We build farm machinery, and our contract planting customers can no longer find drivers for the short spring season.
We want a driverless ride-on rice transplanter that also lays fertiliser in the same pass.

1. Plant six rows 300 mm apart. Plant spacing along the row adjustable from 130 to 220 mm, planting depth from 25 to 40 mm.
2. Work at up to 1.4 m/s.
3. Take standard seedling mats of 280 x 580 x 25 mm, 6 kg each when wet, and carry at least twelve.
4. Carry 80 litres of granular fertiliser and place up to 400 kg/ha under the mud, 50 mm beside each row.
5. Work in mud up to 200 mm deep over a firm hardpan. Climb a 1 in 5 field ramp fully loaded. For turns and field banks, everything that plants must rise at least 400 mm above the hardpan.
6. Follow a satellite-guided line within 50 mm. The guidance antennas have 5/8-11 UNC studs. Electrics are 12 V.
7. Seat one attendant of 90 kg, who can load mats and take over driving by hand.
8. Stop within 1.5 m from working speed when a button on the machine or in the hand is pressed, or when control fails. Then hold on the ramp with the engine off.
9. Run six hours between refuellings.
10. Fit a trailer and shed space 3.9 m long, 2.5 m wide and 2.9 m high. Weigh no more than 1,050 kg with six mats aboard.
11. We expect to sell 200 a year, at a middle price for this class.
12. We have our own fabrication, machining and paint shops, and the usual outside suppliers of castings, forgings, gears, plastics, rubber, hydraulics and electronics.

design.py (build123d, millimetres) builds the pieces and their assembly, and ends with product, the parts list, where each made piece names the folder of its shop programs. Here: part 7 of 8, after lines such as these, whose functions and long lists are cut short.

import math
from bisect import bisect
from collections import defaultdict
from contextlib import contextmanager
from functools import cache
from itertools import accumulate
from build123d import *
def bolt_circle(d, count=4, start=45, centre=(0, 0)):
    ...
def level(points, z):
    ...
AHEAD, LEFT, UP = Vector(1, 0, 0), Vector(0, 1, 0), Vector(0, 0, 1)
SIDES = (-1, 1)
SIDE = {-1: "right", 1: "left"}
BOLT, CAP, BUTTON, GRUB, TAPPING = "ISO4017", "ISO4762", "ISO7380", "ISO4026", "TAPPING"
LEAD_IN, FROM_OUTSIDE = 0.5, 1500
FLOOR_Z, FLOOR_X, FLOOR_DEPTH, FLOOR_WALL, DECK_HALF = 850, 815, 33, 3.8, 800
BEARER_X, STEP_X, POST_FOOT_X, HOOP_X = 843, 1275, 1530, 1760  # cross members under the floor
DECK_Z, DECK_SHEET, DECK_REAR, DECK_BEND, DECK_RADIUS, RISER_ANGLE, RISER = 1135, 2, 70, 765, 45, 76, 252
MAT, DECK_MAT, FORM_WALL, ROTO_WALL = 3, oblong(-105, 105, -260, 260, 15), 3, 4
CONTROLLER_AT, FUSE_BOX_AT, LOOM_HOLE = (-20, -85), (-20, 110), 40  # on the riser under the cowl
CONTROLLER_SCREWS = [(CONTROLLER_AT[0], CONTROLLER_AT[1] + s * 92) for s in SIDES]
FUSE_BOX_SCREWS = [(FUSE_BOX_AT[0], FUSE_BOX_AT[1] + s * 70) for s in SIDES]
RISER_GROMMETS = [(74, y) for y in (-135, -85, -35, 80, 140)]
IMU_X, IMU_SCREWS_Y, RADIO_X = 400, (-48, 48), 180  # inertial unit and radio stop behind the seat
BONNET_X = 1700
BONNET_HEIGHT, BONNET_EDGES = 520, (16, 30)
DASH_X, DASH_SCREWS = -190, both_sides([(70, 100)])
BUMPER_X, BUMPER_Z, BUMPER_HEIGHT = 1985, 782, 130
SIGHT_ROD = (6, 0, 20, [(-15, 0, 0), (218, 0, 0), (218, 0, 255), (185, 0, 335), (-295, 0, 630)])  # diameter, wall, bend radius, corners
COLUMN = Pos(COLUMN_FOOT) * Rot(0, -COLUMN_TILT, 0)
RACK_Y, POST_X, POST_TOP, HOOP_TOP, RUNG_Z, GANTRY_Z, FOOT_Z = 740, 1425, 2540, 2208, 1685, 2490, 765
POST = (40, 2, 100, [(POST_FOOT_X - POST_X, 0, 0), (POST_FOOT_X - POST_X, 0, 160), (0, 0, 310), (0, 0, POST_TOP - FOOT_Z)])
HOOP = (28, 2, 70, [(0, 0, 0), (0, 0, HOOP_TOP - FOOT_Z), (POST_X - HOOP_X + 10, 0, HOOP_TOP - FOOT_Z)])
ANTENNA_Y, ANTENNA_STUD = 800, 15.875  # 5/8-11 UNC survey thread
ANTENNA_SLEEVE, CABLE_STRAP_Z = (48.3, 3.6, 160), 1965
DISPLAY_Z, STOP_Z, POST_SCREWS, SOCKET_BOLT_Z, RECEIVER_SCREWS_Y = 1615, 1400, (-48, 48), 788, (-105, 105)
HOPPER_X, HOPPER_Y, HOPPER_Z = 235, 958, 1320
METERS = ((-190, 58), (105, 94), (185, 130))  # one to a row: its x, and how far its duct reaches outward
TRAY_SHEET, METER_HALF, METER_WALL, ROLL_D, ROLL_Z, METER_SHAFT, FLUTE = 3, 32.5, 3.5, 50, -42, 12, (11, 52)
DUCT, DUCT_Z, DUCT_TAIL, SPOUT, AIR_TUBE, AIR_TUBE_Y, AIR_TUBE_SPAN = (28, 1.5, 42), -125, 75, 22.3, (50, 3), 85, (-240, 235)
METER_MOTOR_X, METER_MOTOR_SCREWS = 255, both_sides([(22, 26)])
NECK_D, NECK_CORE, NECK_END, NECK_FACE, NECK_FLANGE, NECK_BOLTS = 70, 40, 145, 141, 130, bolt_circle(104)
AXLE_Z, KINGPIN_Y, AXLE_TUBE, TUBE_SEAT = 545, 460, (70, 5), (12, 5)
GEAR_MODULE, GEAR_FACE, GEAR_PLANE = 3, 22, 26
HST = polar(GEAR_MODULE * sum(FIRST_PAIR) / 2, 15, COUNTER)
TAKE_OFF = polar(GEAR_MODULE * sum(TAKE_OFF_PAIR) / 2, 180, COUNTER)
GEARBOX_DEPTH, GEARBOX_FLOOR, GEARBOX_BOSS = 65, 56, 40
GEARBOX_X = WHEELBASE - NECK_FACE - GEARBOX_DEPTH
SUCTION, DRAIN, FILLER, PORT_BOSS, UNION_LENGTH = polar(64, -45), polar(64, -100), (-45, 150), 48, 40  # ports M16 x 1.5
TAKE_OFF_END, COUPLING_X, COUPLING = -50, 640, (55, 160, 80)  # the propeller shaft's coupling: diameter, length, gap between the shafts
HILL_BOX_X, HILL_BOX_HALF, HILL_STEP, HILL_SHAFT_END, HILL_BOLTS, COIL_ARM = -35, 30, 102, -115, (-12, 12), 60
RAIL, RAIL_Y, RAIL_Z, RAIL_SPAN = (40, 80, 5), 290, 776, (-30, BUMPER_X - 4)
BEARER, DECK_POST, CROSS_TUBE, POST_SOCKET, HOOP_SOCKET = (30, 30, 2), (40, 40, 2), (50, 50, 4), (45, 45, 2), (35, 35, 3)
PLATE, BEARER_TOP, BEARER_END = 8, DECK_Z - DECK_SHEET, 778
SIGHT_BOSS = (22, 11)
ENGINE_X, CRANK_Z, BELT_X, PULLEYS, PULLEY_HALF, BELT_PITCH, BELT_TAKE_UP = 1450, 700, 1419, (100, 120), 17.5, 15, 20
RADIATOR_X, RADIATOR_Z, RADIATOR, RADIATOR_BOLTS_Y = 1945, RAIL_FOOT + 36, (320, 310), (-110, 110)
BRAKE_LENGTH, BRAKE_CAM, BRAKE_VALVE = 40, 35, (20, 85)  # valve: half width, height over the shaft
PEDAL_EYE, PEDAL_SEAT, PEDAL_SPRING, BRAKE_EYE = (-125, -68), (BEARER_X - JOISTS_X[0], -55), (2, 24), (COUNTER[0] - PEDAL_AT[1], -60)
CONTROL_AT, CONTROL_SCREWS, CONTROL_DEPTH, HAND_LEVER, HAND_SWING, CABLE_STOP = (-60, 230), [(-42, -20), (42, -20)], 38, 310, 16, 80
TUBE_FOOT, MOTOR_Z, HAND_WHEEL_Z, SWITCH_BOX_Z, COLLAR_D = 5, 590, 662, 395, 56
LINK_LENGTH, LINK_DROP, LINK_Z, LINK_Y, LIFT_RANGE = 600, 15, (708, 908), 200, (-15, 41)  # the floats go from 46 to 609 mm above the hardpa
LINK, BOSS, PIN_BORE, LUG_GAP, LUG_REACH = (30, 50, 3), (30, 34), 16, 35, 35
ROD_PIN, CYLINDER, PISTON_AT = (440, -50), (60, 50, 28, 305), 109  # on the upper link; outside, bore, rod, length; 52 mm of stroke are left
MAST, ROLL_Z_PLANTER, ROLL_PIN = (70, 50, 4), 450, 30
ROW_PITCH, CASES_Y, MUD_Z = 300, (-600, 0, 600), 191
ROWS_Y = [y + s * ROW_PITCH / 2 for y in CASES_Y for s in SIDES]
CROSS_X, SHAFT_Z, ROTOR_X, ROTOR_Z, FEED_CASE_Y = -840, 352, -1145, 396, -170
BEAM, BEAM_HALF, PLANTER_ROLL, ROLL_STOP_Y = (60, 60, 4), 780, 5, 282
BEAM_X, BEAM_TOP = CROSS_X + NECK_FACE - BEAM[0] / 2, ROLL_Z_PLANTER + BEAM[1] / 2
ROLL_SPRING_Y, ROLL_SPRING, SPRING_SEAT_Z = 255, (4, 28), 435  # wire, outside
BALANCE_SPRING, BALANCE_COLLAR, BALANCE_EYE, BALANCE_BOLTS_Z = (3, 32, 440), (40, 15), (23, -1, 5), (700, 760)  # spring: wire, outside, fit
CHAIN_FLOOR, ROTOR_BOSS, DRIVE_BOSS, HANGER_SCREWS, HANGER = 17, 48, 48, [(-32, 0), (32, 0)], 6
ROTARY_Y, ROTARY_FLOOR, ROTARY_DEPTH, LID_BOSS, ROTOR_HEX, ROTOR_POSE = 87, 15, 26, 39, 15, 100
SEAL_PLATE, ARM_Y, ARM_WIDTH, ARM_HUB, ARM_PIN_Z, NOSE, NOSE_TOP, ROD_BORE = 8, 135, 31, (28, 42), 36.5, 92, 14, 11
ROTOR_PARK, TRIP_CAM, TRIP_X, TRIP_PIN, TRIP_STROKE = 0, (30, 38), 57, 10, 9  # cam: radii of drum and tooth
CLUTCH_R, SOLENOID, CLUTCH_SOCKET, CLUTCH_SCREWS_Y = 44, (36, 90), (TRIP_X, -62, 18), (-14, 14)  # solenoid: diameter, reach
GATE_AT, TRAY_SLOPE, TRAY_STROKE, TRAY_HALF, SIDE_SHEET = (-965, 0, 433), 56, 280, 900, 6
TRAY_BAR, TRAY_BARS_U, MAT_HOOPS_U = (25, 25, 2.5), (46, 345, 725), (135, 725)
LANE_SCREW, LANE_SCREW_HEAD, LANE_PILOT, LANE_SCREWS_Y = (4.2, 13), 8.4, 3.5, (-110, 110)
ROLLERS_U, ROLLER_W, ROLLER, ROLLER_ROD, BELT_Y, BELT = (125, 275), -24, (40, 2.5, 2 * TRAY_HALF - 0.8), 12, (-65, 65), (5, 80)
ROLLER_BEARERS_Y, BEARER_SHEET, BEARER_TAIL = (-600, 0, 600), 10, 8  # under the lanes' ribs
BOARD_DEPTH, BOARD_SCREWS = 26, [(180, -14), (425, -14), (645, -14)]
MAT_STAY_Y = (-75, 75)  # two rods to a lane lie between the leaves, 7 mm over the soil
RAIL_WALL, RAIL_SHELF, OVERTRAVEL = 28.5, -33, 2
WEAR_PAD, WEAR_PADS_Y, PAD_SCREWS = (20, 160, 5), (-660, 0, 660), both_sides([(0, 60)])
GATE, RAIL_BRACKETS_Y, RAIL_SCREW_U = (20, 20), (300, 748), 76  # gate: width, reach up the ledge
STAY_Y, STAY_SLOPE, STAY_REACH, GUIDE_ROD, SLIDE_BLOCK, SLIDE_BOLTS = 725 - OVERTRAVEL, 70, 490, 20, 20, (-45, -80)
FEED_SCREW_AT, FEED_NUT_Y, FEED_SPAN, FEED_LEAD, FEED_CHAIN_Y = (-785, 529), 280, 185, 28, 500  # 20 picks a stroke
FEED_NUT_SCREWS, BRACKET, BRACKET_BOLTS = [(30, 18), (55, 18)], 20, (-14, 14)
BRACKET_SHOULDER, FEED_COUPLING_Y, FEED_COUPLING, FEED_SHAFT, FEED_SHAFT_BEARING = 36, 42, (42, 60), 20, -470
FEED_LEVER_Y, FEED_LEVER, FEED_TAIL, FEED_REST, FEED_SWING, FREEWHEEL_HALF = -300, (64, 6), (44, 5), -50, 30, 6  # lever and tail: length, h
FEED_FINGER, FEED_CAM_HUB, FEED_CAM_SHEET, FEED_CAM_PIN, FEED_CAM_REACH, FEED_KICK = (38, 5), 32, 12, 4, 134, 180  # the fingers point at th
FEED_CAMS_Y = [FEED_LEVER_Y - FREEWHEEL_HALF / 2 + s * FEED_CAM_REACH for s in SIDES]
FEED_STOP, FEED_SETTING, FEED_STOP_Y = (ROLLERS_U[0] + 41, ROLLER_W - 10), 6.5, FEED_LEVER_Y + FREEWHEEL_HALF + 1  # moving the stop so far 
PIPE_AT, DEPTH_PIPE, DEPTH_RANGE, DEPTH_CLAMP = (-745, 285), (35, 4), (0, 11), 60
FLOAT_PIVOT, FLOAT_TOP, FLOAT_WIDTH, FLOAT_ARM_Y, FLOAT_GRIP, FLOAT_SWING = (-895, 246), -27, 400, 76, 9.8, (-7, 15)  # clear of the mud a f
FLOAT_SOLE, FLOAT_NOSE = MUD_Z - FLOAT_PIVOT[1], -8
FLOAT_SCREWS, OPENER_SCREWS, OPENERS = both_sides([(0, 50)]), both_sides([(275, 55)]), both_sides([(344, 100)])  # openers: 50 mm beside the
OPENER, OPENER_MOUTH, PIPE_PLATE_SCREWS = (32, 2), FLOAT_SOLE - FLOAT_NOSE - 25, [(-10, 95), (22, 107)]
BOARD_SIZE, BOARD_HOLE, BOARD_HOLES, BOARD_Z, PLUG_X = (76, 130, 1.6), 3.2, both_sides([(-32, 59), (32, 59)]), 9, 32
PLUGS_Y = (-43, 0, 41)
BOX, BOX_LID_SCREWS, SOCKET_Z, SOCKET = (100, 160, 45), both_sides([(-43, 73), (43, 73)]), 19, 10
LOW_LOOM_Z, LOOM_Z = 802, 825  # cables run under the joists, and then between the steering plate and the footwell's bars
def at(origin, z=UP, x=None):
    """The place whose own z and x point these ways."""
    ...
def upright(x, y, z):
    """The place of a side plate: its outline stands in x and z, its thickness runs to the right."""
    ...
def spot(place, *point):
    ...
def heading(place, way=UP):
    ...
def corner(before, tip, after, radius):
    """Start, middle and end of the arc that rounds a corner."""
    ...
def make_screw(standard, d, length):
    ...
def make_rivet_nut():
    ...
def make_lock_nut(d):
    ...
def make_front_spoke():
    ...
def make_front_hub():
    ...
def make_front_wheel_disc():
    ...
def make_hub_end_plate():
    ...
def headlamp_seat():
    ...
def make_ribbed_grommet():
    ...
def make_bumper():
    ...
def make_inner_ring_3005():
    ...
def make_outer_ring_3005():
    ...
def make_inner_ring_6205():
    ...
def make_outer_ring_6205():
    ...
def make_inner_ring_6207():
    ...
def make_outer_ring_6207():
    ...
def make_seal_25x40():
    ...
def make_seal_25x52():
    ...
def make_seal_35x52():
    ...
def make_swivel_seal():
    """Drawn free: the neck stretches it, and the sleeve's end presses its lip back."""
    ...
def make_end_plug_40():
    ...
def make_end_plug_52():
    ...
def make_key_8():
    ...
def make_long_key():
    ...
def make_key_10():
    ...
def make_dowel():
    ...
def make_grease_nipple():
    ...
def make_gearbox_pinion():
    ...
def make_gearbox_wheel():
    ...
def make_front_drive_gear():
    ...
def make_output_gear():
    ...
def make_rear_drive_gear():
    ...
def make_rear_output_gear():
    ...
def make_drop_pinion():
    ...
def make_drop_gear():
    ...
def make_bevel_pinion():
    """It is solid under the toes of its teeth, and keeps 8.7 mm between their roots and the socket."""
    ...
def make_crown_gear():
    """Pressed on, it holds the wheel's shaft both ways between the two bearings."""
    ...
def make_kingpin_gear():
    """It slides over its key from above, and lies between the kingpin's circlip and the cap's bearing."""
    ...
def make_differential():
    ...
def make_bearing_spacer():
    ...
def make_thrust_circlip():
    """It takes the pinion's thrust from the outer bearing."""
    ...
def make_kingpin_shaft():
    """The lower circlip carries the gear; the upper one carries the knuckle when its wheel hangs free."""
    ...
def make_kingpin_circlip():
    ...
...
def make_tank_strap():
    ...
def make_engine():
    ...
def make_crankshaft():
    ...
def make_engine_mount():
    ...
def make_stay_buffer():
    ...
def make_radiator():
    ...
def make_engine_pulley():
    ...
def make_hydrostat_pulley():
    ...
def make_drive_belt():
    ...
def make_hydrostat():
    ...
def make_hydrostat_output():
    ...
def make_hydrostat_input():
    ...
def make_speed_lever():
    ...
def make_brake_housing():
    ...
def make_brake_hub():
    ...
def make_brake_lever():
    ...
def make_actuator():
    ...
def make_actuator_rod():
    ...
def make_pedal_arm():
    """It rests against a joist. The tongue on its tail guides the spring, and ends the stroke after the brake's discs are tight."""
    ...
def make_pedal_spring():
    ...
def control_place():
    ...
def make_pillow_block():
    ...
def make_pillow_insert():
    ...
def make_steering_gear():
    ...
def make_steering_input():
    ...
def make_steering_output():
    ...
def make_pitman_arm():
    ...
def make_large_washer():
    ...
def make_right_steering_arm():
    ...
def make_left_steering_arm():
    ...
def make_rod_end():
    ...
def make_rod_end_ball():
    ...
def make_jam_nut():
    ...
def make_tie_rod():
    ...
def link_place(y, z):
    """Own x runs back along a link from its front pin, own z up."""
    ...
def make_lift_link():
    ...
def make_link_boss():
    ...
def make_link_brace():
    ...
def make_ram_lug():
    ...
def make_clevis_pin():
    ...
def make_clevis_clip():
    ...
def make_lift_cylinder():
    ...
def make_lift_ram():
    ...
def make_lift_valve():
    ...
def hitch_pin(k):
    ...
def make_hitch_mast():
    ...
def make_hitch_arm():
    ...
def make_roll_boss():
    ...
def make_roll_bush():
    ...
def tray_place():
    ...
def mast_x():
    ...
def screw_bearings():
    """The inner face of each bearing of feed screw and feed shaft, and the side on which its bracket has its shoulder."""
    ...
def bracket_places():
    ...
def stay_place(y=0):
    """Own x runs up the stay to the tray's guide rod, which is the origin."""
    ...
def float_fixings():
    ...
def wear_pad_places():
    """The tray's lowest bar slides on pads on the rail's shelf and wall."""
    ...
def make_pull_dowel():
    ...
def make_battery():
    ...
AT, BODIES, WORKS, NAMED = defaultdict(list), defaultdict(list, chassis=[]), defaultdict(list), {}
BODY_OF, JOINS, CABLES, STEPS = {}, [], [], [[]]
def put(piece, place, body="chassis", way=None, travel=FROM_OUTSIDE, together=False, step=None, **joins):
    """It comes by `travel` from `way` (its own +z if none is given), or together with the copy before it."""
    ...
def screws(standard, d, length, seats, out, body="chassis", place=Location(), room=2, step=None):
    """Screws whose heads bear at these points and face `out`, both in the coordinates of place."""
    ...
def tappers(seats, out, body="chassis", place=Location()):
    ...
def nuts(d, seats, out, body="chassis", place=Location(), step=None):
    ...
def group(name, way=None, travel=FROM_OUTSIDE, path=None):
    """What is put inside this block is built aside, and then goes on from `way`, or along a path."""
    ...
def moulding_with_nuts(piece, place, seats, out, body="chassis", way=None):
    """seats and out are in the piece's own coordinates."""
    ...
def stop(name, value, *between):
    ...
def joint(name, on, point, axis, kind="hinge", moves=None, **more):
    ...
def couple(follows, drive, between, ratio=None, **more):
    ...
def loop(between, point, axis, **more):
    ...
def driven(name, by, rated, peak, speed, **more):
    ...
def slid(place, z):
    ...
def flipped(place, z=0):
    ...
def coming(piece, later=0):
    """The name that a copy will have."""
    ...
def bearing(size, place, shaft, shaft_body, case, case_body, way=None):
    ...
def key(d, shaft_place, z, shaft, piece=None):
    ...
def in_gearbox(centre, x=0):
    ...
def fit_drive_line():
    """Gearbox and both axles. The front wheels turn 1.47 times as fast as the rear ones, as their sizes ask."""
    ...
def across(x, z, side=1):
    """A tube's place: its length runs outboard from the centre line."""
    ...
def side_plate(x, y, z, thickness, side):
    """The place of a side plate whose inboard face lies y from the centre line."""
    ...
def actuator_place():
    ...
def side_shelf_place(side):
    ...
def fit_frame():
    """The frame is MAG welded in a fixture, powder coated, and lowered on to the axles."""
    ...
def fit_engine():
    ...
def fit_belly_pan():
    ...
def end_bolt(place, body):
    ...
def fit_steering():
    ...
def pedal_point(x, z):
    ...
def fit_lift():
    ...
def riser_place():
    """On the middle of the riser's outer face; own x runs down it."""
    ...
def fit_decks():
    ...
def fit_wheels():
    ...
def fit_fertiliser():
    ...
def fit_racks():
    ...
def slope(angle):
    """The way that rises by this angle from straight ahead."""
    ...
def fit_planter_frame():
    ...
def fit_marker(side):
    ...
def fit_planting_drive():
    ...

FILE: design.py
def fit_float(k, y, arm):
    name, pivot = f"float {k + 1}", Pos(FLOAT_PIVOT[0], y, FLOAT_PIVOT[1])
    with group(name, -UP):
        nose, sensing = slid(pivot, FLOAT_NOSE), y == 0
        bar_plate = put("Opener bar", nose, name)
        for point in OPENERS:
            put("Furrow opener", nose * Pos(*point, 0), name, weld=bar_plate)
        ski = moulding_with_nuts("Float", upright(*pivot.position), float_fixings(), LEFT, name, -UP)
        put("Float bracket", slid(pivot, FLOAT_TOP), name)
        screws(BUTTON, 6, 16, level(FLOAT_SCREWS, FLOAT_TOP + 3), UP, name, pivot)
        if sensing:
            put("Float sensor", slid(nose, 3), name)
        screws(BUTTON, 6, 20, level(OPENER_SCREWS, 6 if sensing else 3), UP, name, nose)
    for side in SIDES:
        head = slid(at(pivot.position, LEFT * side), FLOAT_ARM_Y + HANGER)
        pin = put("Float pin", head, "depth", travel=140)
        put("Float clip", slid(head, -FLOAT_GRIP - 1.12), "depth", -AHEAD, snap=pin)
    joint(name, "depth", pivot.position, -LEFT, range=list(FLOAT_SWING), holds_by="load")  # the mud holds it level; lifted clear, it falls to its stop
    for angle in FLOAT_SWING:
        stop(name, angle, ski, arm)

def fit_floats():
    plate_y = RAIL_BRACKETS_Y[1] + 4
    with group("depth pipe", -UP):
        pipe = put("Depth pipe", at((PIPE_AT[0], 0, PIPE_AT[1]), LEFT), "depth")
        arms = {}
        for y in sorted(CASES_Y, key=abs):  # from the middle outward, with a bearing plate between each two floats
            way = LEFT if y >= 0 else -LEFT
            if y:
                put("Pipe plate", side_plate(PIPE_AT[0], RAIL_BRACKETS_Y[0] + 4, PIPE_AT[1], HANGER, way.Y), "planter", way)
            for s in (-way.Y, way.Y):
                arms[y + s * FLOAT_ARM_Y] = put("Float arm", Pos(0, y, 0) * side_plate(FLOAT_PIVOT[0], FLOAT_ARM_Y, FLOAT_PIVOT[1], HANGER, s), "depth", way, weld=pipe)
        plates = [put("Pipe plate", side_plate(PIPE_AT[0], plate_y, PIPE_AT[1], HANGER, side), "planter", LEFT * side) for side in SIDES]
        lever = put("Depth lever", upright(PIPE_AT[0], -plate_y - HANGER, PIPE_AT[1]), "depth", weld=pipe)
        joint("depth", "planter", (PIPE_AT[0], 0, PIPE_AT[1]), LEFT, range=list(DEPTH_RANGE), holds_by=[plates[0], lever])
        for k, y in enumerate(CASES_Y):
            fit_float(k, y, arms[y + FLOAT_ARM_Y])
    for side in SIDES:
        seats = [Vector(PIPE_AT[0] + x, side * y, PIPE_AT[1] + z) for y in RAIL_BRACKETS_Y for x, z in PIPE_PLATE_SCREWS]
        screws(BOLT, 8, 20, [seat + LEFT * (side * (4 + HANGER)) for seat in seats], LEFT * side, "planter")
        nuts(8, seats, LEFT * -side, "planter", step={"path": [(0, -30 * side, 0), (45, 0, -30), (400, 0, 0)]})
    clamp, = screws(BOLT, 10, 25, [(PIPE_AT[0], -plate_y - 2 * HANGER, PIPE_AT[1] + DEPTH_CLAMP)], -LEFT, "planter")
    nuts(10, [(PIPE_AT[0], -plate_y, PIPE_AT[1] + DEPTH_CLAMP)], LEFT, "planter")
    for angle in DEPTH_RANGE:
        stop("depth", angle, lever, clamp)


def fit_tray_feed():
    centre = Vector(FEED_SCREW_AT[0], 0, FEED_SCREW_AT[1])
    shaft_place = at(centre, LEFT, spot(tray_place(), ROLLERS_U[0], 0, ROLLER_W) - centre) * Rot(0, 0, FEED_KICK - ROTOR_POSE)
    screw_place = slid(shaft_place, FEED_NUT_Y)

    def bracket(y, side, shaft):
        piece = f"{SIDE[side].capitalize()} screw bracket"
        bearing(6004, at(centre + LEFT * y, LEFT * side), shaft, "feed screw", coming(piece), "planter")
        put(piece, at((BEAM_X, y + side * BRACKET, BEAM_TOP), LEFT * -side, AHEAD * side), "planter", LEFT * side)

    with group("feed screw", UP):
        screw = put("Feed screw", screw_place, "feed screw")
        nut = put("Feed nut", at(screw_place.position, -LEFT, slope(TRAY_SLOPE)), "tray", together=True)
        for y, side in screw_bearings()[:2]:
            bracket(y, side, screw)
        key(20, screw_place, FEED_CHAIN_Y - FEED_NUT_Y, screw)
        wheel = put("Feed sprocket", slid(screw_place, FEED_CHAIN_Y - FEED_NUT_Y), "feed screw", press=screw)
        key(20, shaft_place, FEED_COUPLING_Y + 15, screw)
        muff = put("Feed coupling", slid(shaft_place, FEED_COUPLING_Y), "feed screw", -LEFT, clamp=screw)
        with group("feed shaft", -LEFT):
            shaft = put("Feed shaft", shaft_place, "feed screw", clamp=muff)
            key(20, shaft_place, FEED_COUPLING_Y - 15, shaft)
            for y in FEED_CAMS_Y[::-1]:
                cam = put("Feed cam", slid(shaft_place, y - FEED_CAM_SHEET / 2), "feed screw", -LEFT)
                put("Pin 4x28", shaft_place * at((0, -ARM_HUB[0] / 2, y), LEFT), "feed screw", travel=40, press=[cam, shaft])
            bracket(*screw_bearings()[-1], shaft)
    screws(CAP, 8, 75, [(BEAM_X + x, y, BEAM_TOP - BEAM[1]) for x in BRACKET_BOLTS for y in bracket_places()], -UP, "planter")
    chain = put("Feed chain", upright(CROSS_X, FEED_CHAIN_Y, SHAFT_Z), "planter", step={"in_place": "wound"})
    joint("feed screw", "planter", screw_place.position, LEFT)
    couple("feed screw", "planter cross shaft", [wheel, NAMED["feed sprocket"]], 1, belt=chain)
    couple("tray", "feed screw", [nut, screw], FEED_LEAD / 360, unit=True)


def fit_balance_springs(guide):
    """Collars, springs and arm are threaded on to the guide rod from its left end."""
    eye, length = at(stay_place((MAST[0] + PLATE) / 2).position, LEFT), BALANCE_SPRING[2]

    def spring(side):
        seat = at(spot(eye, 0, 0, side * PLATE / 2), LEFT * side)
        WORKS["springs"].append({"copy": put("Balance spring", seat, "tray", LEFT), "from": ["hitch", tuple(seat.position)], "to": ["tray", tuple(spot(seat, 0, 0, length))]})

    put("Balance collar", flipped(eye, -PLATE / 2 - length), "tray", LEFT, clamp=guide)
    spring(-1)
    put("Balance arm", side_plate(mast_x(), MAST[0] / 2, 0, PLATE, 1), "hitch", LEFT)
    spring(1)
    put("Balance collar", slid(eye, PLATE / 2 + length), "tray", clamp=guide)


def fit_mat_tray():
    tray, normal = tray_place(), heading(tray_place())
    nut_place = at((FEED_SCREW_AT[0], FEED_NUT_Y - 25, FEED_SCREW_AT[1]), -LEFT, slope(TRAY_SLOPE))
    with group("guide rail", slope(100)):
        put("Guide rail", tray, "planter")
        for place in wear_pad_places():
            put("Wear pad", tray * place, "planter")
            screws(BUTTON, 4, 6, level(PAD_SCREWS, 2), UP, "planter", tray * place)
    tappers([(RAIL_SCREW_U, s * (y + 26), RAIL_SHELF - 8) for y in RAIL_BRACKETS_Y for s in SIDES], -UP, "planter", tray)
    with group("tray", slope(100)):
        sides = [put("Tray side", tray * side_plate(0, TRAY_HALF, 0, SIDE_SHEET, -1), "tray")]
        bars = [put("Tray bar", tray * across(u, -FORM_WALL - TRAY_BAR[1] / 2), "tray", weld=sides) for u in TRAY_BARS_U]
        sides.append(put("Tray side", tray * side_plate(0, TRAY_HALF, 0, SIDE_SHEET, 1), "tray", LEFT, weld=bars))
        put("Feed arm", nut_place, "tray", -normal, weld=bars[1])
        stop_plate = tray * upright(0, FEED_STOP_Y + SIDE_SHEET, 0)
        put("Feed stop", stop_plate, "tray", -normal, weld=bars[1])
        rest, = screws(CAP, 6, 16, [(*FEED_STOP, SIDE_SHEET)], UP, "tray", stop_plate)
        nuts(6, [(*FEED_STOP, 0)], -UP, "tray", stop_plate)
        axes, rollers, plugs = {name: tray * at((u, 0, ROLLER_W), LEFT) for u, name in zip(ROLLERS_U, ("lower roller", "upper roller"))}, [], {}
        with group("rollers and belts", path=[tuple(slope(TRAY_SLOPE) * -26), tuple(normal * 400)]):
            for name, axis in axes.items():
                rollers.append(put("Belt roller", axis, name))
                plugs[name] = [put("Roller plug", at(spot(axis, 0, 0, side * (ROLLER[2] / 2 - 30)), LEFT * side), name, press=rollers[-1]) for side in SIDES]
            for y in sorted([FEED_LEVER_Y, *ROLLER_BEARERS_Y, *[lane + dy for lane in ROWS_Y for dy in BELT_Y]], key=abs):  # threaded on from the middle outward
                way = LEFT if y >= 0 else -LEFT
                if y == FEED_LEVER_Y:
                    lever = put("Feed freewheel", tray * upright(ROLLERS_U[0], y, ROLLER_W), "lower roller", way, press=rollers[0])
                elif y in ROLLER_BEARERS_Y:
                    put("Roller bearer", tray * upright(0, y + BEARER_SHEET / 2, 0), "tray", way)
                else:
                    belt = NAMED["belt", y] = put("Mat belt", tray * upright(0, y, ROLLER_W), "tray", way)
        tappers([(TRAY_BARS_U[1], y, -FORM_WALL - TRAY_BAR[1] - BEARER_TAIL) for y in ROLLER_BEARERS_Y], -UP, "tray", tray)
        for name, axis in axes.items():
            for side, plug in zip(SIDES, plugs[name]):
                put("Pull dowel", at(spot(axis, 0, 0, side * (TRAY_HALF + SIDE_SHEET - 40.3)), LEFT * side), name, press=plug)
            joint(name, "tray", axis.position, LEFT, range=[-FEED_SWING, 0])
        hoops = [put("Mat hoop", tray * Pos(u, 0, 0), "tray", weld=sides) for u in MAT_HOOPS_U]
        for y in ROWS_Y:
            for dy in MAT_STAY_Y:
                put("Mat stay", tray * Pos(0, y + dy, 0), "tray", step={"path": [tuple(slope(TRAY_SLOPE) * -20), tuple(normal * -20), tuple(slope(TRAY_SLOPE) * -900)]}, weld=hoops)
        for y in ROWS_Y:
            NAMED["lane", y] = put("Tray lane", tray * Pos(0, y, 0), "tray", slope(TRAY_SLOPE))
            for seat in [(u, y + dy, 0) for u in TRAY_BARS_U for dy in LANE_SCREWS_Y]:
                put("Lane screw", tray * Pos(seat), "tray", travel=30)
        with group("guide rod", -normal):
            fit_balance_springs(put("Guide rod", at(stay_place().position, LEFT), "tray"))
            blocks = [put("Slide block", stay_place() * side_plate(0, STAY_Y + BEARER[0] / 2, 0, SLIDE_BLOCK, side), "planter", LEFT * side) for side in SIDES]
        for side in SIDES:
            screws(CAP, 8, 16, [stay_place(side * (TRAY_HALF + SIDE_SHEET)).position], LEFT * side, "tray")
            moulding_with_nuts(f"{SIDE[side].capitalize()} side board", tray * upright(0, side * (TRAY_HALF + SIDE_SHEET + BOARD_DEPTH / 2), 0),
                               level(BOARD_SCREWS, side * BOARD_DEPTH / 2), UP * side, "tray", LEFT * side)
            screws(CAP, 6, 20, [(u, side * TRAY_HALF, w) for u, w in BOARD_SCREWS], LEFT * -side, "tray", tray)
    for side in SIDES:
        screws(BOLT, 8, 60, [(x, side * (BEARER[0] / 2 + SLIDE_BLOCK), 0) for x in SLIDE_BOLTS], LEFT * side, "planter", stay_place(side * STAY_Y))
        nuts(8, [(x, -side * BEARER[0] / 2, 0) for x in SLIDE_BOLTS], LEFT * -side, "planter", stay_place(side * STAY_Y))
    screws(CAP, 6, 16, level(FEED_NUT_SCREWS, SIDE_SHEET), UP, "tray", nut_place)
    joint("tray", "planter", stay_place().position, LEFT, "slide", range=[s * (TRAY_STROKE / 2 + OVERTRAVEL) for s in SIDES])
    for side, plate_copy, shoe in zip(SIDES, sides, blocks):
        stop("tray", -side * (TRAY_STROKE / 2 + OVERTRAVEL), plate_copy, shoe)
    couple("upper roller", "lower roller", rollers[::-1], belt=belt)
    stop("lower roller", 0, lever, rest)
    WORKS["followers"].append({"joint": "lower roller", "between": [lever, "Feed cam-1", "Feed cam-2"], "toward": 1})


def fit_hill_gearbox():
    shaft = slid(NAMED["take-off"], HILL_BOX_X - GEARBOX_X)
    key(25, shaft, TAKE_OFF_END - HILL_BOX_X + 14, "Take off shaft-1")
    put("Hill gearbox", Pos(shaft.position), step={"path": [(-100, 0, 0), (0, 0, -600)]})
    drive, gear = "take off shaft", put("Hill input", shaft, "take off shaft", together=True, press="Take off shaft-1")
    for piece in ("Hill layshaft", "Hill output"):  # set to 1:1, for hills 150 mm apart
        name, shaft = piece.lower(), Pos(0, 0, -HILL_STEP) * shaft
        joint(name, "chassis", shaft.position, AHEAD)
        couple(name, drive, [coming(piece), gear], -1, unit=True)
        drive, gear = name, put(piece, shaft, name, together=True)
    screws(BOLT, 8, 60, [(LUG_REACH + CROSS_TUBE[0], TAKE_OFF[0] + y, LINK_Z[0]) for y in HILL_BOLTS], AHEAD, step={"path": [(380, 0, 0), (0, -60, 0), (0, 0, -700)]})
    key(25, shaft, HILL_SHAFT_END - HILL_BOX_X + 14, gear)


def fit_planter():
    fit_hill_gearbox()
    with group("planter", path=[(-110, 0, 0), (-1200, 0, -900)]):
        fit_planter_frame()
        with group("planting drive", -UP):
            fit_planting_drive()
        for side in SIDES:
            screws(CAP, 8, 16, [(CROSS_X + x, y + side * (DRIVE_BOSS + HANGER), SHAFT_Z) for x, _ in HANGER_SCREWS for y in CASES_Y], LEFT * side, "planter")
        screws(BOLT, 10, 20, [(CROSS_X + NECK_FACE + PLATE, FEED_CASE_Y + y, SHAFT_Z + z) for y, z in NECK_BOLTS[:2]], AHEAD, "planter")
        fit_tray_feed()
        fit_mat_tray()
        fit_floats()
        for side in SIDES:
            fit_marker(side)
        fit_cardan()
    end_bolt(slid(NAMED["roll"], 88.2), "planter")
    past_stay = {side: {"path": [(0, side * 110, 0), (80, 0, 0), (0, side * FROM_OUTSIDE, 0)]} for side in SIDES}
    screws(BOLT, 10, 100, [(mast_x(), MAST[0] / 2 + PLATE, z) for z in BALANCE_BOLTS_Z], LEFT, "hitch", step=past_stay[1])
    nuts(10, [(mast_x(), -MAST[0] / 2, z) for z in BALANCE_BOLTS_Z], -LEFT, "hitch", step=past_stay[-1])
    screws(CAP, 6, 16, [(HILL_BOX_X - HILL_BOX_HALF - PLATE, TAKE_OFF[0] + y, cardan_centres()[0].Z + COIL_ARM) for y in CLUTCH_SCREWS_Y], -AHEAD, room=48)
    for side in SIDES:
        foot = Vector(mast_x(), side * ROLL_SPRING_Y, SPRING_SEAT_Z)
        WORKS["springs"].append({"copy": put("Roll spring", Pos(foot), "planter", AHEAD, 250), "from": ["planter", tuple(foot)], "to": ["hitch", (foot.X, foot.Y, hitch_pin(0).Z - CROSS_TUBE[1] / 2)]})
    joint("planter roll", "hitch", NAMED["roll"].position, AHEAD, moves="planter", range=[-PLANTER_ROLL, PLANTER_ROLL], after={"lift": 0})
    for y in ROWS_Y:
        put("Seedlings", tray_place() * Pos(0, y, 0), "tray", step={"path": [tuple(heading(tray_place()) * 6), tuple(slope(TRAY_SLOPE) * 1300)]}, rests=[NAMED["lane", y], *[NAMED["belt", y + dy] for dy in BELT_Y]])


def cardan_centres():
    return Vector(HILL_SHAFT_END - 30, TAKE_OFF[0], AXLE_Z + TAKE_OFF[1] - 2 * HILL_STEP), Vector(CROSS_X + NECK_FACE + GEARBOX_DEPTH - GEAR_PLANE + 44, FEED_CASE_Y, SHAFT_Z)


def cardan_axes():
    """The way along the cardan shaft, and the pins of its front yoke, its two forks and its rear yoke."""
    front, rear = cardan_centres()
    along, first = (rear - front).normalized(), heading(NAMED["take-off"], AHEAD)
    middle = along.cross(first).normalized()
    return along, first, middle, AHEAD.cross(middle).normalized()


def fit_cardan():
    (front, rear), (along, first, middle, last) = cardan_centres(), cardan_axes()
    key(25, at(rear, -AHEAD, last), 44, "Input shaft-2")
    for end, centre, out, pin, shaft, half, inward in (("rear", rear, -AHEAD, last, "Input shaft-2", "Cardan bar", -along), ("front", front, AHEAD, first, "Hill output-1", "Cardan tube", along)):
        put("Cardan yoke", at(centre, out, pin), BODY_OF[shaft], AHEAD, together=end == "front", press=shaft)
        put("Cardan cross", at(centre, pin.cross(middle), pin), f"{end} cross", together=True)
        put(half, at(centre, inward, middle), half.lower(), together=True)
    housing = put("Clutch coil", Pos(front), together=True)
    put("Clutch cam", at(front, AHEAD, -LEFT) * Rot(0, 0, 2 * (ROTOR_PARK - ROTOR_POSE)), "hill output", together=True, press=coming("Cardan yoke", -1))
    tip = at(front + Vector(TRIP_X, -TRIP_CAM[0] - TRIP_STROKE, 0), -LEFT)
    driven("clutch pin", [housing, put("Clutch pin", tip, "clutch pin", together=True)], 30, 60, 200)
    joint("clutch pin", "chassis", spot(tip, 0, 0, TRIP_PIN), LEFT, "slide", range=[0, TRIP_STROKE])
    joint("front cross", "hill output", front, first)
    joint("cardan tube", "front cross", front, middle)
    joint("cardan bar", "cardan tube", (front + rear) / 2, along, "slide", range=[-40, 105])
    joint("rear cross", "cardan bar", rear, middle)
    for side in SIDES:  # both eyes of the rear yoke
        loop(["rear cross", "planter input"], rear + last * (side * 29), last)


def fit_controller():
    riser = riser_place()
    box = riser * Pos(*CONTROLLER_AT, 0)
    for place in [riser * Pos(*point, 0) for point in RISER_GROMMETS] + [Pos(IMU_X - 110, 0, DECK_Z)]:
        put("Grommet", place, snap="Rear deck-1")
    put("Controller box", box)
    put("Fuse box", riser * Pos(*FUSE_BOX_AT, 0))
    tappers(level(CONTROLLER_SCREWS + FUSE_BOX_SCREWS, 3), UP, place=riser)
    put("Controller board", slid(box, BOARD_Z))
    screws(CAP, 3, 6, level(BOARD_HOLES, BOARD_Z + BOARD_SIZE[2]), UP, place=box)
    put("Controller lid", slid(box, BOX[2]))
    screws(CAP, 4, 12, level(BOX_LID_SCREWS, BOX[2] + 3), UP, place=box)
    put("Inertial unit", Pos(IMU_X, 0, DECK_Z))
    put("Radio stop", Pos(RADIO_X, 0, DECK_Z))
    tappers([(x, y, DECK_Z + 3) for x in (IMU_X, RADIO_X) for y in IMU_SCREWS_Y], UP)


def post_face(z, side):
    return at((POST_X - POST[0] / 2, side * RACK_Y, z), -AHEAD, UP)


def fit_guidance():
    for side in SIDES:
        put("Antenna", Pos(POST_X, side * ANTENNA_Y, POST_TOP + 4))
        put("Antenna nut", at((POST_X, side * ANTENNA_Y, POST_TOP), -UP), travel=40)
    put("Receiver", Pos(POST_X, 0, GANTRY_Z + HOOP[0] / 2))
    tappers([(POST_X, y, GANTRY_Z + HOOP[0] / 2 + 3) for y in RECEIVER_SCREWS_Y], UP)
    for piece, place in (*[("Stop button", post_face(STOP_Z, side)) for side in SIDES], ("Display", post_face(DISPLAY_Z, -1))):
        put(piece, place)
        tappers(level(row(*POST_SCREWS), 3), UP, place=place)
    put("Cable strap", Pos(POST_X, -RACK_Y, CABLE_STRAP_Z), step={"in_place": "tied"}, tie="Right rack post-1")
    put("Sight rod", Pos(BUMPER_X, 0, BUMPER_Z), way=AHEAD)
    for side in SIDES:
        screws(GRUB, 6, 8, [(RAIL_SPAN[1] - SIGHT_BOSS[1] / 2, side * (SIGHT_ROD[0] / 2 + 8), BUMPER_Z)], LEFT * side)
    fit_belly_pan()


def cable(d, *way, finish="black rubber", radius=None):
    """A cable or hose round these corners; a name among them is the body that carries those after it."""
    body, bodies, tips = "chassis", [], []
    for point in way:
        if isinstance(point, str):
            body = point
        else:
            bodies.append(body)
            tips.append(Vector(point))
    runs = [tuple((b - a).normalized()) for a, b in zip(tips, tips[1:])]
    through = [[bodies[0], tuple(tips[0]), runs[0]]]
    for k in range(1, len(tips) - 1):
        start, _, end = corner(*tips[k - 1:k + 2], radius or 3.3 * d)
        through += [[bodies[k], tuple(start), runs[k - 1]], [bodies[k], tuple(end), runs[k]]]
    CABLES.append({"d": d, "finish": finish, "through": through + [[bodies[-1], tuple(tips[-1]), runs[-1]]]})


def through_riser(x, z, grommet, dx, dy):
    u, v = RISER_GROMMETS[grommet]
    return [spot(riser_place(), *point) for point in ((x, v + dy, z + dx), (u + dx, v + dy, z + dx), (u + dx, v + dy, -110))]


def controller_lead(k):
    """Four leads end in each plug."""
    return through_riser(CONTROLLER_AT[0] + BOX[0] / 2, SOCKET_Z, k // 4, *bolt_circle(8)[k % 4])


def fused_lead(k):
    """Seven leads lie round each grommet, and the last two in their middles."""
    return through_riser(FUSE_BOX_AT[0] + 45, 32, *((3 + k // 7, *bolt_circle(19, 7)[k % 7]) if k < 14 else (k - 11, 0, 0)))


def forward(lane, *to):
    """Side by side under the floor bearer; with an x and y, on under the joists and over the steering plate to there."""
    y = 105 + 9 * lane
    way = [(745, y, LOW_LOOM_Z), (890, y, LOW_LOOM_Z)]
    if to:
        way += [(x, y + (to[1] - y) * (x - 890) / (to[0] - 890), z) for x, z in ((1160, LOW_LOOM_Z), (1225, LOOM_Z), (to[0], LOOM_Z))]
    return way


def up_post(lane, offset, z, side=-1):
    x, y = POST_FOOT_X - 36 + offset, RACK_Y - POST[0] / 2 - 4
    way = [(x, 330, LOOM_Z), (x, 420, 800), (x, 730, 800), (x, 730, 900), (POST_X + offset + 30, y, 1000), (POST_X + offset, y, 1090), (POST_X + offset, y, z - 40)]
    return [*forward(lane, 1410, side * (235 - offset)), *[(x, side * y, z) for x, y, z in way]]


def fit_cables():
    plus, minus = (spot(side_shelf_place(1), x, -55, 203) for x in (85, -85))
    for k, (post, finish, y, end) in enumerate(((plus, "red rubber", -175, (ENGINE_X + 80, -150, CRANK_Z + 10)), (minus, "black rubber", -115, (ENGINE_X, -100, CRANK_Z + 40)))):
        cable(8, *fused_lead(5 + k), (post.X - 25 * k, 220, 930), (post.X, post.Y, 930), post, finish=finish)
        cable(10, post, post + UP * 90, (post.X - 25 * k, 230, 950), *forward(10 + k), (1150, y, LOW_LOOM_Z), (1230, y, end[2]), (1390, *end[1:]), end, finish=finish)  # starter and its return
    cable(7, *fused_lead(0), *forward(0, 1450, -190), (1600, -205, LOOM_Z), (1640, -190, 915), (ENGINE_X + 290, -180, 915))  # alternator
    cable(6, *fused_lead(1), *forward(1, 1450, 170), (1570, 170, LOOM_Z), (1570, 115, LOOM_Z))  # fuel and starter solenoids
    motor, pod = spot(COLUMN, 0, -60, MOTOR_Z - 3), spot(COLUMN, -50, -65, SWITCH_BOX_Z)
    cable(8, *fused_lead(2), *forward(2), (1110, -145, 800), (1197, -145, 800), (1197, -145, 1290), motor)
    for k, side in zip((3, 12), SIDES):  # the stop buttons and the radio stop lie in series with the stop relay's coil
        cable(5, *fused_lead(k), *up_post(k, -4, STOP_Z, side), *[(POST_X - 40, side * (RACK_Y - y), STOP_Z) for y in (70, 30)])
    cable(5, *fused_lead(13), *forward(-3), (1110, -152, 800), (1182, -152, 800), (1182, -140, 1090), pod - LEFT * 8)
    cable(5, *fused_lead(14), (IMU_X - 118, 0, 1040), (IMU_X - 118, 0, DECK_Z + 20), (RADIO_X + 40, 0, DECK_Z + 20))
    valve = spot(NAMED["brake"], 0, BRAKE_VALVE[1], BRAKE_LENGTH / 2)
    cable(5, *fused_lead(15), (745, valve.Y, 785), (valve.X, valve.Y, 785), valve)  # brake valve and pedal switch
    lamp = Pos(BONNET_X, 0, FLOOR_Z) * at(*headlamp_seat())
    cable(5, *fused_lead(4), *forward(4, 1450, -228), (1960, -228, LOOM_Z), (1975, -190, LOOM_Z), (1975, -190, 900), spot(lamp, 0, 0, -90), spot(lamp, 0, 0, -45))
    cable(6, *fused_lead(7), *forward(5, 1450, -218), (1912, -218, LOOM_Z), (1912, -160, 927), (1912, -115, 927))  # radiator fan, on the side away from the exhaust
    x, y = CONTROLLER_AT[0] + BOX[0] / 2, RISER_GROMMETS[2][1] + 4
    way = (FUSE_BOX_AT[0] + 25, FUSE_BOX_AT[1] - 56), (FUSE_BOX_AT[0] + 25, 34), (60, 16), (60, y), (x, y)
    cable(8, *[spot(riser_place(), *p, SOCKET_Z + 4) for p in way])  # the controller's supply on three cores of 1.5 mm2, and CAN
    box = riser_place() * Pos(*CONTROLLER_AT, 0)
    for (_, v), y in zip(RISER_GROMMETS, PLUGS_Y):  # each socket's flat tail plugs into its header on the board
        cable(2.5, spot(box, BOX[0] / 2 - 3, v - CONTROLLER_AT[1], SOCKET_Z + 5), spot(box, PLUG_X - 3, y, SOCKET_Z + 5), spot(box, PLUG_X - 3, y, BOARD_Z + BOARD_SIZE[2]))
    magnet = cardan_centres()[0] + Vector(CLUTCH_SOCKET)
    cable(5, *fused_lead(10), (140, magnet.Y, 800), (magnet.X, magnet.Y, 800), magnet)  # planting clutch
    sensor = Vector(FLOAT_PIVOT[0] + OPENER_SCREWS[0][0] + 15, 25, FLOAT_PIVOT[1] + FLOAT_NOSE + 27)
    cable(5, *fused_lead(11), (300, 140, 770), (0, 150, 770), "lower links", *[spot(link_place(LINK_Y - 22, LINK_Z[0]), x, 0, 24) for x in (90, LINK_LENGTH - 75)],
          "planter", (sensor.X + 40, 110, 430), "float 2", sensor + UP * 70, sensor)  # float sensor

    cable(5, *controller_lead(0), *forward(6), (1110, -135, 800), (1182, -135, 800), (1182, -135, 1090), pod)
    cable(5, spot(COLUMN, 20, -60, SWITCH_BOX_Z + 115), spot(COLUMN, 20, -60, MOTOR_Z - 2))  # CAN from the pod to the steering motor
    cable(5, *controller_lead(1), *forward(7), (1150, 0, LOW_LOOM_Z), (1200, 0, 720), spot(COLUMN, -42, 0, -80))  # steering angle
    cable(5, *controller_lead(2), *up_post(8, 4, DISPLAY_Z), (POST_X - 30, 45 - RACK_Y, DISPLAY_Z - 15), (POST_X - 34, 15 - RACK_Y, DISPLAY_Z))
    cable(5, *controller_lead(3), *forward(9), (1100, HST[0], LOW_LOOM_Z), (1100, HST[0], AXLE_Z + HST[1] + 58))  # speed and lever sensors
    end = spot(actuator_place(), -295, 0, -34)
    cable(5, *controller_lead(4), (745, end.Y, end.Z), end)
    cable(5, *controller_lead(5), *forward(13, 1450, 180), (1585, 180, LOOM_Z), (1585, 115, LOOM_Z))  # throttle
    dash = Vector(BONNET_X + DASH_X - 74, 0, FLOOR_Z + BONNET_HEIGHT + 19)
    cable(5, spot(COLUMN, 50, 0, SWITCH_BOX_Z + 70), spot(COLUMN, 110, 0, SWITCH_BOX_Z + 70), dash - AHEAD * 90, dash)
    solenoid = spot(NAMED["valve"], 100, 0, 28)
    cable(5, *controller_lead(6), solenoid + AHEAD * 120, solenoid)
    barrel = AT["Lift cylinder"][0]
    cable(5, *controller_lead(7), (140, -70, 810), (-20, -90, 810), "lift cylinder", spot(barrel, 80, 0, -80), spot(barrel, 80, 0, -CYLINDER[0] / 2))
    cable(5, *controller_lead(9), (IMU_X - 110, 0, 1040), (IMU_X - 110, 0, DECK_Z + 22), (IMU_X - 44, 0, DECK_Z + 22))
    top, y = GANTRY_Z + HOOP[0] / 2 + 25, POST[0] / 2 + 4 - RACK_Y
    cable(5, (POST_X - 34, -RACK_Y + 4, DISPLAY_Z + 14), (POST_X - 34, y, DISPLAY_Z + 70), (POST_X, y, DISPLAY_Z + 140), (POST_X, y, HOOP_TOP), (POST_X, y + 9, GANTRY_Z - 60), (POST_X - 20, y + 49, GANTRY_Z),
          (POST_X - 20, -190, GANTRY_Z), (POST_X - 30, -140, top), (POST_X - 30, -92, top))  # display to receiver
    for k, side in enumerate(SIDES):
        cable(5, (POST_X + 30, side * 92, top), (POST_X + 30, side * 140, top), (POST_X + 20, side * 190, GANTRY_Z), (POST_X + 20, side * 660, GANTRY_Z), (POST_X + 48, side * ANTENNA_Y, GANTRY_Z),
              (POST_X + 48, side * ANTENNA_Y, POST_TOP + 29))
        x, z = HOPPER_X + METER_MOTOR_X + 22, HOPPER_Z - TRAY_SHEET
        cable(5, *controller_lead(10 + k), (616, side * 200, 1062), (616, side * 860, 1062), (x, side * HOPPER_Y, 1062), (x, side * HOPPER_Y, z - 140))
        y = side * (HOPPER_Y - AIR_TUBE_Y)
        cable(6, *fused_lead(8 + k), (624, side * 200, 1062), (624, side * 845, 1062), (x, y, 1075), (x, y, z + DUCT_Z - 42))


def fit_hoses():
    eye, end = pedal_point(*PEDAL_EYE), spot(AT["Brake lever"][0], *BRAKE_EYE, 27)
    cable(4, "brake pedal", eye + LEFT * 4, eye - LEFT * 14, "brake lever", end - AHEAD * 14, end + AHEAD * 3, finish="stainless steel", radius=12)  # with a nipple at each end
    inner, ram = spot(control_place(), 0, -8, CONTROL_DEPTH / 2), spot(actuator_place(), 10, 0, 0)
    cable(8, "hand lever", inner, "chassis", (inner.X, inner.Y, 900), (1380, -130, 815), (1380, 60, 770), (1380, ram.Y, ram.Z), "speed actuator", ram, radius=50)  # push-pull
    port = spot(NAMED["brake"], -BRAKE_VALVE[0], BRAKE_VALVE[1] - 15, BRAKE_LENGTH / 2)
    cable(8, (1085, 105, AXLE_Z + HST[1] + 58), (1085, 105, 788), (port.X, 115, 788), port + LEFT * 58, port)  # charge oil releases the brake
    cap = spot(AT["Filler cap"][0], 0, 27, 14)
    cable(9, cap, cap + LEFT * 150, *forward(-1, 1450, -160), (1580, -175, LOOM_Z), (1600, -115, LOOM_Z))  # fuel
    cap = spot(AT["Filler cap"][0], -14, 23, 14)
    cable(7, cap, cap + LEFT * 150, *forward(-2, 1450, -145), (1560, -160, LOOM_Z), (1575, -115, LOOM_Z))  # fuel return
    for y, z, x in ((60, 1064, 405), (-100, 790, 430)):  # coolant
        cable(28, (ENGINE_X + x, y * 0.5, z), (RADIATOR_X - 22, y * 0.5, z))
    pump, valve, barrel = in_gearbox(HST, GEARBOX_DEPTH + 245), NAMED["valve"], AT["Lift cylinder"][0]
    cable(13, pump - UP * 48, pump - UP * 105, spot(COLUMN, -20, 46, -235))
    cable(13, spot(COLUMN, 0, -50, -200), (1338, -235, 604), (760, -235, 690), (480, -150, 800), spot(valve, 22, 0, 150), spot(valve, 22, 0, 55))
    cable(13, spot(valve, 0, -30, 28), spot(valve, 0, -110, 28), *[in_gearbox(HST, -GEARBOX_DEPTH - x) for x in (170, UNION_LENGTH)])  # return
    cable(19, *[in_gearbox(SUCTION, -GEARBOX_DEPTH - x) for x in (UNION_LENGTH, 120)], (830, 255, 600), pump + LEFT * 114, pump + LEFT * 45)  # suction
    cable(13, spot(valve, -22, 0, 55), spot(valve, -22, 0, 130), (-20, 110, 790), "lift cylinder", spot(barrel, 60, 0, 110), spot(barrel, 60, 0, CYLINDER[0] / 2))
    for side in SIDES:
        openers = sorted((abs(y + dy), f"float {k + 1}") for k, y in enumerate(CASES_Y) for _, dy in OPENERS if side * (y + dy) > 0)
        for k, ((x, reach), (y, body)) in enumerate(zip(METERS, openers)):
            spigot, mouth = Vector(HOPPER_X + x - DUCT_TAIL, side * (HOPPER_Y + reach), HOPPER_Z - TRAY_SHEET + DUCT_Z), Vector(FLOAT_PIVOT[0] + OPENERS[0][0], side * y, FLOAT_PIVOT[1] + FLOAT_NOSE + 30)
            cable(32, spigot, (-170 - 20 * k, spigot.Y, spigot.Z), "planter", (-515, side * (700 + 40 * k), 880), (-560, side * (y + 20 * k), 700), body, mouth + UP * 90, mouth,
                  finish="#cfd2c6 plastic", radius=100)


if __name__ == "__main__":
    fit_drive_line()
    fit_frame()
    fit_engine()
    fit_steering()
    fit_lift()
    fit_wheels()
    fit_decks()
    fit_planter()
    fit_fertiliser()
    fit_racks()
    fit_cables()
    fit_hoses()
    assembly = Compound(children=[
        *[place * make_bevel_case() for place in AT["Bevel case"]],  # Bevel case
        *[place * make_input_shaft() for place in AT["Input shaft"]],  # Input shaft
        *[place * make_outer_ring_3005() for place in AT["Outer ring 3005"]],  # Outer ring 3005
        *[place * make_inner_ring_3005() for place in AT["Inner ring 3005"]],  # Inner ring 3005

        *[place * make_bearing_spacer() for place in AT["Bearing spacer"]],  # Bearing spacer
        *[place * make_outer_ring_6205() for place in AT["Outer ring 6205"]],  # Outer ring 6205
        *[place * make_inner_ring_6205() for place in AT["Inner ring 6205"]],  # Inner ring 6205
        *[place * make_thrust_circlip() for place in AT["Thrust circlip"]],  # Thrust circlip
        *[place * make_seal_25x52() for place in AT["Seal 25x52"]],  # Seal 25x52
        *[place * make_bevel_pinion() for place in AT["Bevel pinion"]],  # Bevel pinion
        *[place * make_differential() for place in AT["Differential"]],  # Differential
        *[place * make_half_shaft() for place in AT["Half shaft"]],  # Half shaft
        *[place * make_front_axle_tube() for place in AT["Front axle tube"]],  # Front axle tube
        *[place * make_axle_cap() for place in AT["Axle cap"]],  # Axle cap
        *[place * make_axle_wing() for place in AT["Axle wing"]],  # Axle wing
        *[place * make_screw("ISO4017", 10, 25) for place in AT["Bolt M10x25"]],  # Bolt M10x25
        *[place * make_pull_dowel() for place in AT["Pull dowel"]],  # Pull dowel
        *[place * make_key_8() for place in AT["Key 8"]],  # Key 8
        *[place * make_swivel_case() for place in AT["Swivel case"]],  # Swivel case
        *[place * make_kingpin_shaft() for place in AT["Kingpin shaft"]],  # Kingpin shaft
        *[place * make_swivel_seal() for place in AT["Swivel seal"]],  # Swivel seal
        *[place * make_front_wheel_shaft() for place in AT["Front wheel shaft"]],  # Front wheel shaft
        *[place * make_bearing_cap() for place in AT["Bearing cap"]],  # Bearing cap
        *[place * make_seal_25x40() for place in AT["Seal 25x40"]],  # Seal 25x40
        *[place * make_long_key() for place in AT["Long key"]],  # Long key
        *[place * make_screw("ISO4762", 8, 25) for place in AT["Cap screw M8x25"]],  # Cap screw M8x25
        *[place * make_crown_gear() for place in AT["Crown gear"]],  # Crown gear
        *[place * make_end_plug_40() for place in AT["End plug 40"]],  # End plug 40
        *[place * make_right_steering_arm() for place in AT["Right steering arm"]],  # Right steering arm
        *[place * make_screw("ISO4762", 8, 35) for place in AT["Cap screw M8x35"]],  # Cap screw M8x35
        *[place * make_swivel_sleeve() for place in AT["Swivel sleeve"]],  # Swivel sleeve
        *[place * make_swivel_bush() for place in AT["Swivel bush"]],  # Swivel bush
        *[place * make_kingpin_circlip() for place in AT["Kingpin circlip"]],  # Kingpin circlip
        *[place * make_kingpin_gear() for place in AT["Kingpin gear"]],  # Kingpin gear
        *[place * make_left_steering_arm() for place in AT["Left steering arm"]],  # Left steering arm
        *[place * make_gearbox_front() for place in AT["Gearbox front"]],  # Gearbox front
        *[place * make_screw("ISO4017", 10, 20) for place in AT["Bolt M10x20"]],  # Bolt M10x20
        *[place * make_hydrostat() for place in AT["Hydrostat"]],  # Hydrostat
        *[place * make_hydrostat_output() for place in AT["Hydrostat output"]],  # Hydrostat output
        *[place * make_hydrostat_input() for place in AT["Hydrostat input"]],  # Hydrostat input
        *[place * make_speed_lever() for place in AT["Speed lever"]],  # Speed lever
        *[place * make_dowel() for place in AT["Dowel"]],  # Dowel
        *[place * make_output_gear() for place in AT["Output gear"]],  # Output gear
        *[place * make_gearbox_pinion() for place in AT["Gearbox pinion"]],  # Gearbox pinion
        *[place * make_countershaft() for place in AT["Countershaft"]],  # Countershaft
        *[place * make_rear_drive_gear() for place in AT["Rear drive gear"]],  # Rear drive gear
        *[place * make_gearbox_wheel() for place in AT["Gearbox wheel"]],  # Gearbox wheel
        *[place * make_front_drive_gear() for place in AT["Front drive gear"]],  # Front drive gear
        *[place * make_take_off_shaft() for place in AT["Take off shaft"]],  # Take off shaft
        *[place * make_gearbox_rear() for place in AT["Gearbox rear"]],  # Gearbox rear
        *[place * make_rear_output_shaft() for place in AT["Rear output shaft"]],  # Rear output shaft
        *[place * make_rear_output_gear() for place in AT["Rear output gear"]],  # Rear output gear
        *[place * make_propeller_shaft() for place in AT["Propeller shaft"]],  # Propeller shaft
        *[place * make_rear_half_shaft() for place in AT["Rear half shaft"]],  # Rear half shaft
        *[place * make_rear_axle_tube() for place in AT["Rear axle tube"]],  # Rear axle tube
        *[place * make_axle_flange() for place in AT["Axle flange"]],  # Axle flange
        *[place * make_axle_cradle() for place in AT["Axle cradle"]],  # Axle cradle
        *[place * make_trunnion() for place in AT["Trunnion"]],  # Trunnion
        *[place * make_trunnion_sleeve() for place in AT["Trunnion sleeve"]],  # Trunnion sleeve
        *[place * make_rear_wheel_shaft() for place in AT["Rear wheel shaft"]],  # Rear wheel shaft
        *[place * make_drop_case_half() for place in AT["Drop case half"]],  # Drop case half
        *[place * make_outer_ring_6207() for place in AT["Outer ring 6207"]],  # Outer ring 6207
        *[place * make_inner_ring_6207() for place in AT["Inner ring 6207"]],  # Inner ring 6207
        *[place * make_end_plug_52() for place in AT["End plug 52"]],  # End plug 52
        *[place * make_drop_pinion() for place in AT["Drop pinion"]],  # Drop pinion
        *[place * make_seal_35x52() for place in AT["Seal 35x52"]],  # Seal 35x52
        *[place * make_key_10() for place in AT["Key 10"]],  # Key 10
        *[place * make_drop_gear() for place in AT["Drop gear"]],  # Drop gear
        *[place * make_rear_bridge() for place in AT["Rear bridge"]],  # Rear bridge
        *[place * make_trunnion_boss() for place in AT["Trunnion boss"]],  # Trunnion boss
        *[place * make_trunnion_bush() for place in AT["Trunnion bush"]],  # Trunnion bush
        *[place * make_trunnion_seal() for place in AT["Trunnion seal"]],  # Trunnion seal
        *[place * make_grease_nipple() for place in AT["Grease nipple"]],  # Grease nipple
        *[place * make_front_bridge() for place in AT["Front bridge"]],  # Front bridge
        *[place * make_lock_nut(8) for place in AT["Lock nut M8"]],  # Lock nut M8
        *[place * make_propeller_coupling() for place in AT["Propeller coupling"]],  # Propeller coupling
        *[place * make_brake_housing() for place in AT["Brake housing"]],  # Brake housing
        *[place * make_brake_hub() for place in AT["Brake hub"]],  # Brake hub
        *[place * make_brake_lever() for place in AT["Brake lever"]],  # Brake lever
        *[place * make_screw("ISO4762", 8, 50) for place in AT["Cap screw M8x50"]],  # Cap screw M8x50
        *[place * make_hose_union() for place in AT["Hose union"]],  # Hose union
        *[place * make_oil_plug() for place in AT["Oil plug"]],  # Oil plug
        *[place * make_oil_filler() for place in AT["Oil filler"]],  # Oil filler
        *[place * make_floor_bearer() for place in AT["Floor bearer"]],  # Floor bearer
        *[place * make_frame_rail() for place in AT["Frame rail"]],  # Frame rail
        *[place * make_tower_plate() for place in AT["Tower plate"]],  # Tower plate
        *[place * make_deck_post() for place in AT["Deck post"]],  # Deck post
        *[place * make_link_cross_tube() for place in AT["Link cross tube"]],  # Link cross tube
        *[place * make_clevis_lug() for place in AT["Clevis lug"]],  # Clevis lug
        *[place * make_deck_bearer() for place in AT["Deck bearer"]],  # Deck bearer
        *[place * make_steering_plate() for place in AT["Steering plate"]],  # Steering plate
        *[place * make_radiator_bearer() for place in AT["Radiator bearer"]],  # Radiator bearer
        *[place * make_floor_joist() for place in AT["Floor joist"]],  # Floor joist
        *[place * make_footwell_stringer() for place in AT["Footwell stringer"]],  # Footwell stringer
        *[place * make_footwell_joist() for place in AT["Footwell joist"]],  # Footwell joist
        *[place * make_bumper_plate() for place in AT["Bumper plate"]],  # Bumper plate
        *[place * make_sight_boss() for place in AT["Sight boss"]],  # Sight boss
        *[place * make_actuator_plate() for place in AT["Actuator plate"]],  # Actuator plate
        *[place * make_cable_stop() for place in AT["Cable stop"]],  # Cable stop
        *[place * make_axle_hanger() for place in AT["Axle hanger"]],  # Axle hanger
        *[place * make_step_outrigger() for place in AT["Step outrigger"]],  # Step outrigger
        *[place * make_post_outrigger() for place in AT["Post outrigger"]],  # Post outrigger
        *[place * make_post_socket() for place in AT["Post socket"]],  # Post socket
        *[place * make_hoop_outrigger() for place in AT["Hoop outrigger"]],  # Hoop outrigger
        *[place * make_hoop_socket() for place in AT["Hoop socket"]],  # Hoop socket
        *[place * make_front_joist() for place in AT["Front joist"]],  # Front joist
        *[place * make_handrail_hanger() for place in AT["Handrail hanger"]],  # Handrail hanger
        *[place * make_handrail_stay() for place in AT["Handrail stay"]],  # Handrail stay
        *[place * make_handrail_stub() for place in AT["Handrail stub"]],  # Handrail stub
        *[place * make_handrail_pad() for place in AT["Handrail pad"]],  # Handrail pad
        *[place * make_side_shelf() for place in AT["Side shelf"]],  # Side shelf
        *[place * make_tank_chock() for place in AT["Tank chock"]],  # Tank chock
        *[place * make_engine_lug() for place in AT["Engine lug"]],  # Engine lug
        *[place * make_actuator() for place in AT["Actuator"]],  # Actuator
        *[place * make_actuator_rod() for place in AT["Actuator rod"]],  # Actuator rod
        *[place * make_screw("ISO4762", 6, 16) for place in AT["Cap screw M6x16"]],  # Cap screw M6x16
        *[place * make_screw("TAPPING", 6.3, 16) for place in AT["Tapping screw 6.3x16"]],  # Tapping screw 6.3x16
        *[place * make_pedal_arm() for place in AT["Pedal arm"]],  # Pedal arm
        *[place * make_link_boss() for place in AT["Link boss"]],  # Link boss
        *[place * make_pedal_spring() for place in AT["Pedal spring"]],  # Pedal spring
        *[place * make_clevis_pin() for place in AT["Clevis pin"]],  # Clevis pin
        *[place * make_clevis_clip() for place in AT["Clevis clip"]],  # Clevis clip
        *[place * make_screw("ISO4762", 12, 40) for place in AT["Cap screw M12x40"]],  # Cap screw M12x40
        *[place * make_lock_nut(12) for place in AT["Lock nut M12"]],  # Lock nut M12
        *[place * make_pillow_block() for place in AT["Pillow block"]],  # Pillow block
        *[place * make_pillow_insert() for place in AT["Pillow insert"]],  # Pillow insert
        *[place * make_screw("ISO4017", 10, 60) for place in AT["Bolt M10x60"]],  # Bolt M10x60
        *[place * make_bumper() for place in AT["Bumper"]],  # Bumper
        *[place * make_rivet_nut() for place in AT["Rivet nut"]],  # Rivet nut
        *[place * make_screw("ISO7380", 6, 16) for place in AT["Button screw M6x16"]],  # Button screw M6x16
        *[place * make_hydrostat_pulley() for place in AT["Hydrostat pulley"]],  # Hydrostat pulley
        *[place * make_engine_mount() for place in AT["Engine mount"]],  # Engine mount
        *[place * make_engine() for place in AT["Engine"]],  # Engine
        *[place * make_crankshaft() for place in AT["Crankshaft"]],  # Crankshaft
        *[place * make_engine_pulley() for place in AT["Engine pulley"]],  # Engine pulley
        *[place * make_drive_belt() for place in AT["Drive belt"]],  # Drive belt
        *[place * make_stay_buffer() for place in AT["Stay buffer"]],  # Stay buffer
        *[place * make_large_washer() for place in AT["Large washer"]],  # Large washer
        *[place * make_screw("ISO4017", 10, 100) for place in AT["Bolt M10x100"]],  # Bolt M10x100
        *[place * make_radiator() for place in AT["Radiator"]],  # Radiator
        *[place * make_screw("ISO4017", 8, 40) for place in AT["Bolt M8x40"]],  # Bolt M8x40
        *[place * make_fuel_tank() for place in AT["Fuel tank"]],  # Fuel tank
        *[place * make_ribbed_grommet() for place in AT["Ribbed grommet"]],  # Ribbed grommet
        *[place * make_filler_cap() for place in AT["Filler cap"]],  # Filler cap
        *[place * make_tank_strap() for place in AT["Tank strap"]],  # Tank strap
        *[place * make_lock_nut(6) for place in AT["Lock nut M6"]],  # Lock nut M6
        *[place * make_battery() for place in AT["Battery"]],  # Battery
        *[place * make_steering_gear() for place in AT["Steering gear"]],  # Steering gear
        *[place * make_steering_input() for place in AT["Steering input"]],  # Steering input
        *[place * make_steering_output() for place in AT["Steering output"]],  # Steering output
        *[place * make_pitman_arm() for place in AT["Pitman arm"]],  # Pitman arm
        *[place * make_tie_rod() for place in AT["Tie rod"]],  # Tie rod
        *[place * make_rod_end() for place in AT["Rod end"]],  # Rod end
        *[place * make_rod_end_ball() for place in AT["Rod end ball"]],  # Rod end ball
        *[place * make_jam_nut() for place in AT["Jam nut"]],  # Jam nut
        *[place * make_screw("ISO4762", 12, 50) for place in AT["Cap screw M12x50"]],  # Cap screw M12x50
        *[place * make_lift_link() for place in AT["Lift link"]],  # Lift link
        *[place * make_ram_lug() for place in AT["Ram lug"]],  # Ram lug
        *[place * make_lift_cylinder() for place in AT["Lift cylinder"]],  # Lift cylinder
        *[place * make_lift_ram() for place in AT["Lift ram"]],  # Lift ram
        *[place * make_link_brace() for place in AT["Link brace"]],  # Link brace
        *[place * make_hitch_mast() for place in AT["Hitch mast"]],  # Hitch mast
        *[place * make_hitch_arm() for place in AT["Hitch arm"]],  # Hitch arm
        *[place * make_roll_boss() for place in AT["Roll boss"]],  # Roll boss
        *[place * make_roll_bush() for place in AT["Roll bush"]],  # Roll bush
        *[place * make_screw("ISO4017", 8, 20) for place in AT["Bolt M8x20"]],  # Bolt M8x20
        *[place * make_lift_valve() for place in AT["Lift valve"]],  # Lift valve
        *[place * make_front_hub() for place in AT["Front hub"]],  # Front hub
        *[place * make_hub_end_plate() for place in AT["Hub end plate"]],  # Hub end plate
        *[place * make_front_wheel_disc() for place in AT["Front wheel disc"]],  # Front wheel disc
        *[place * make_front_spoke() for place in AT["Front spoke"]],  # Front spoke
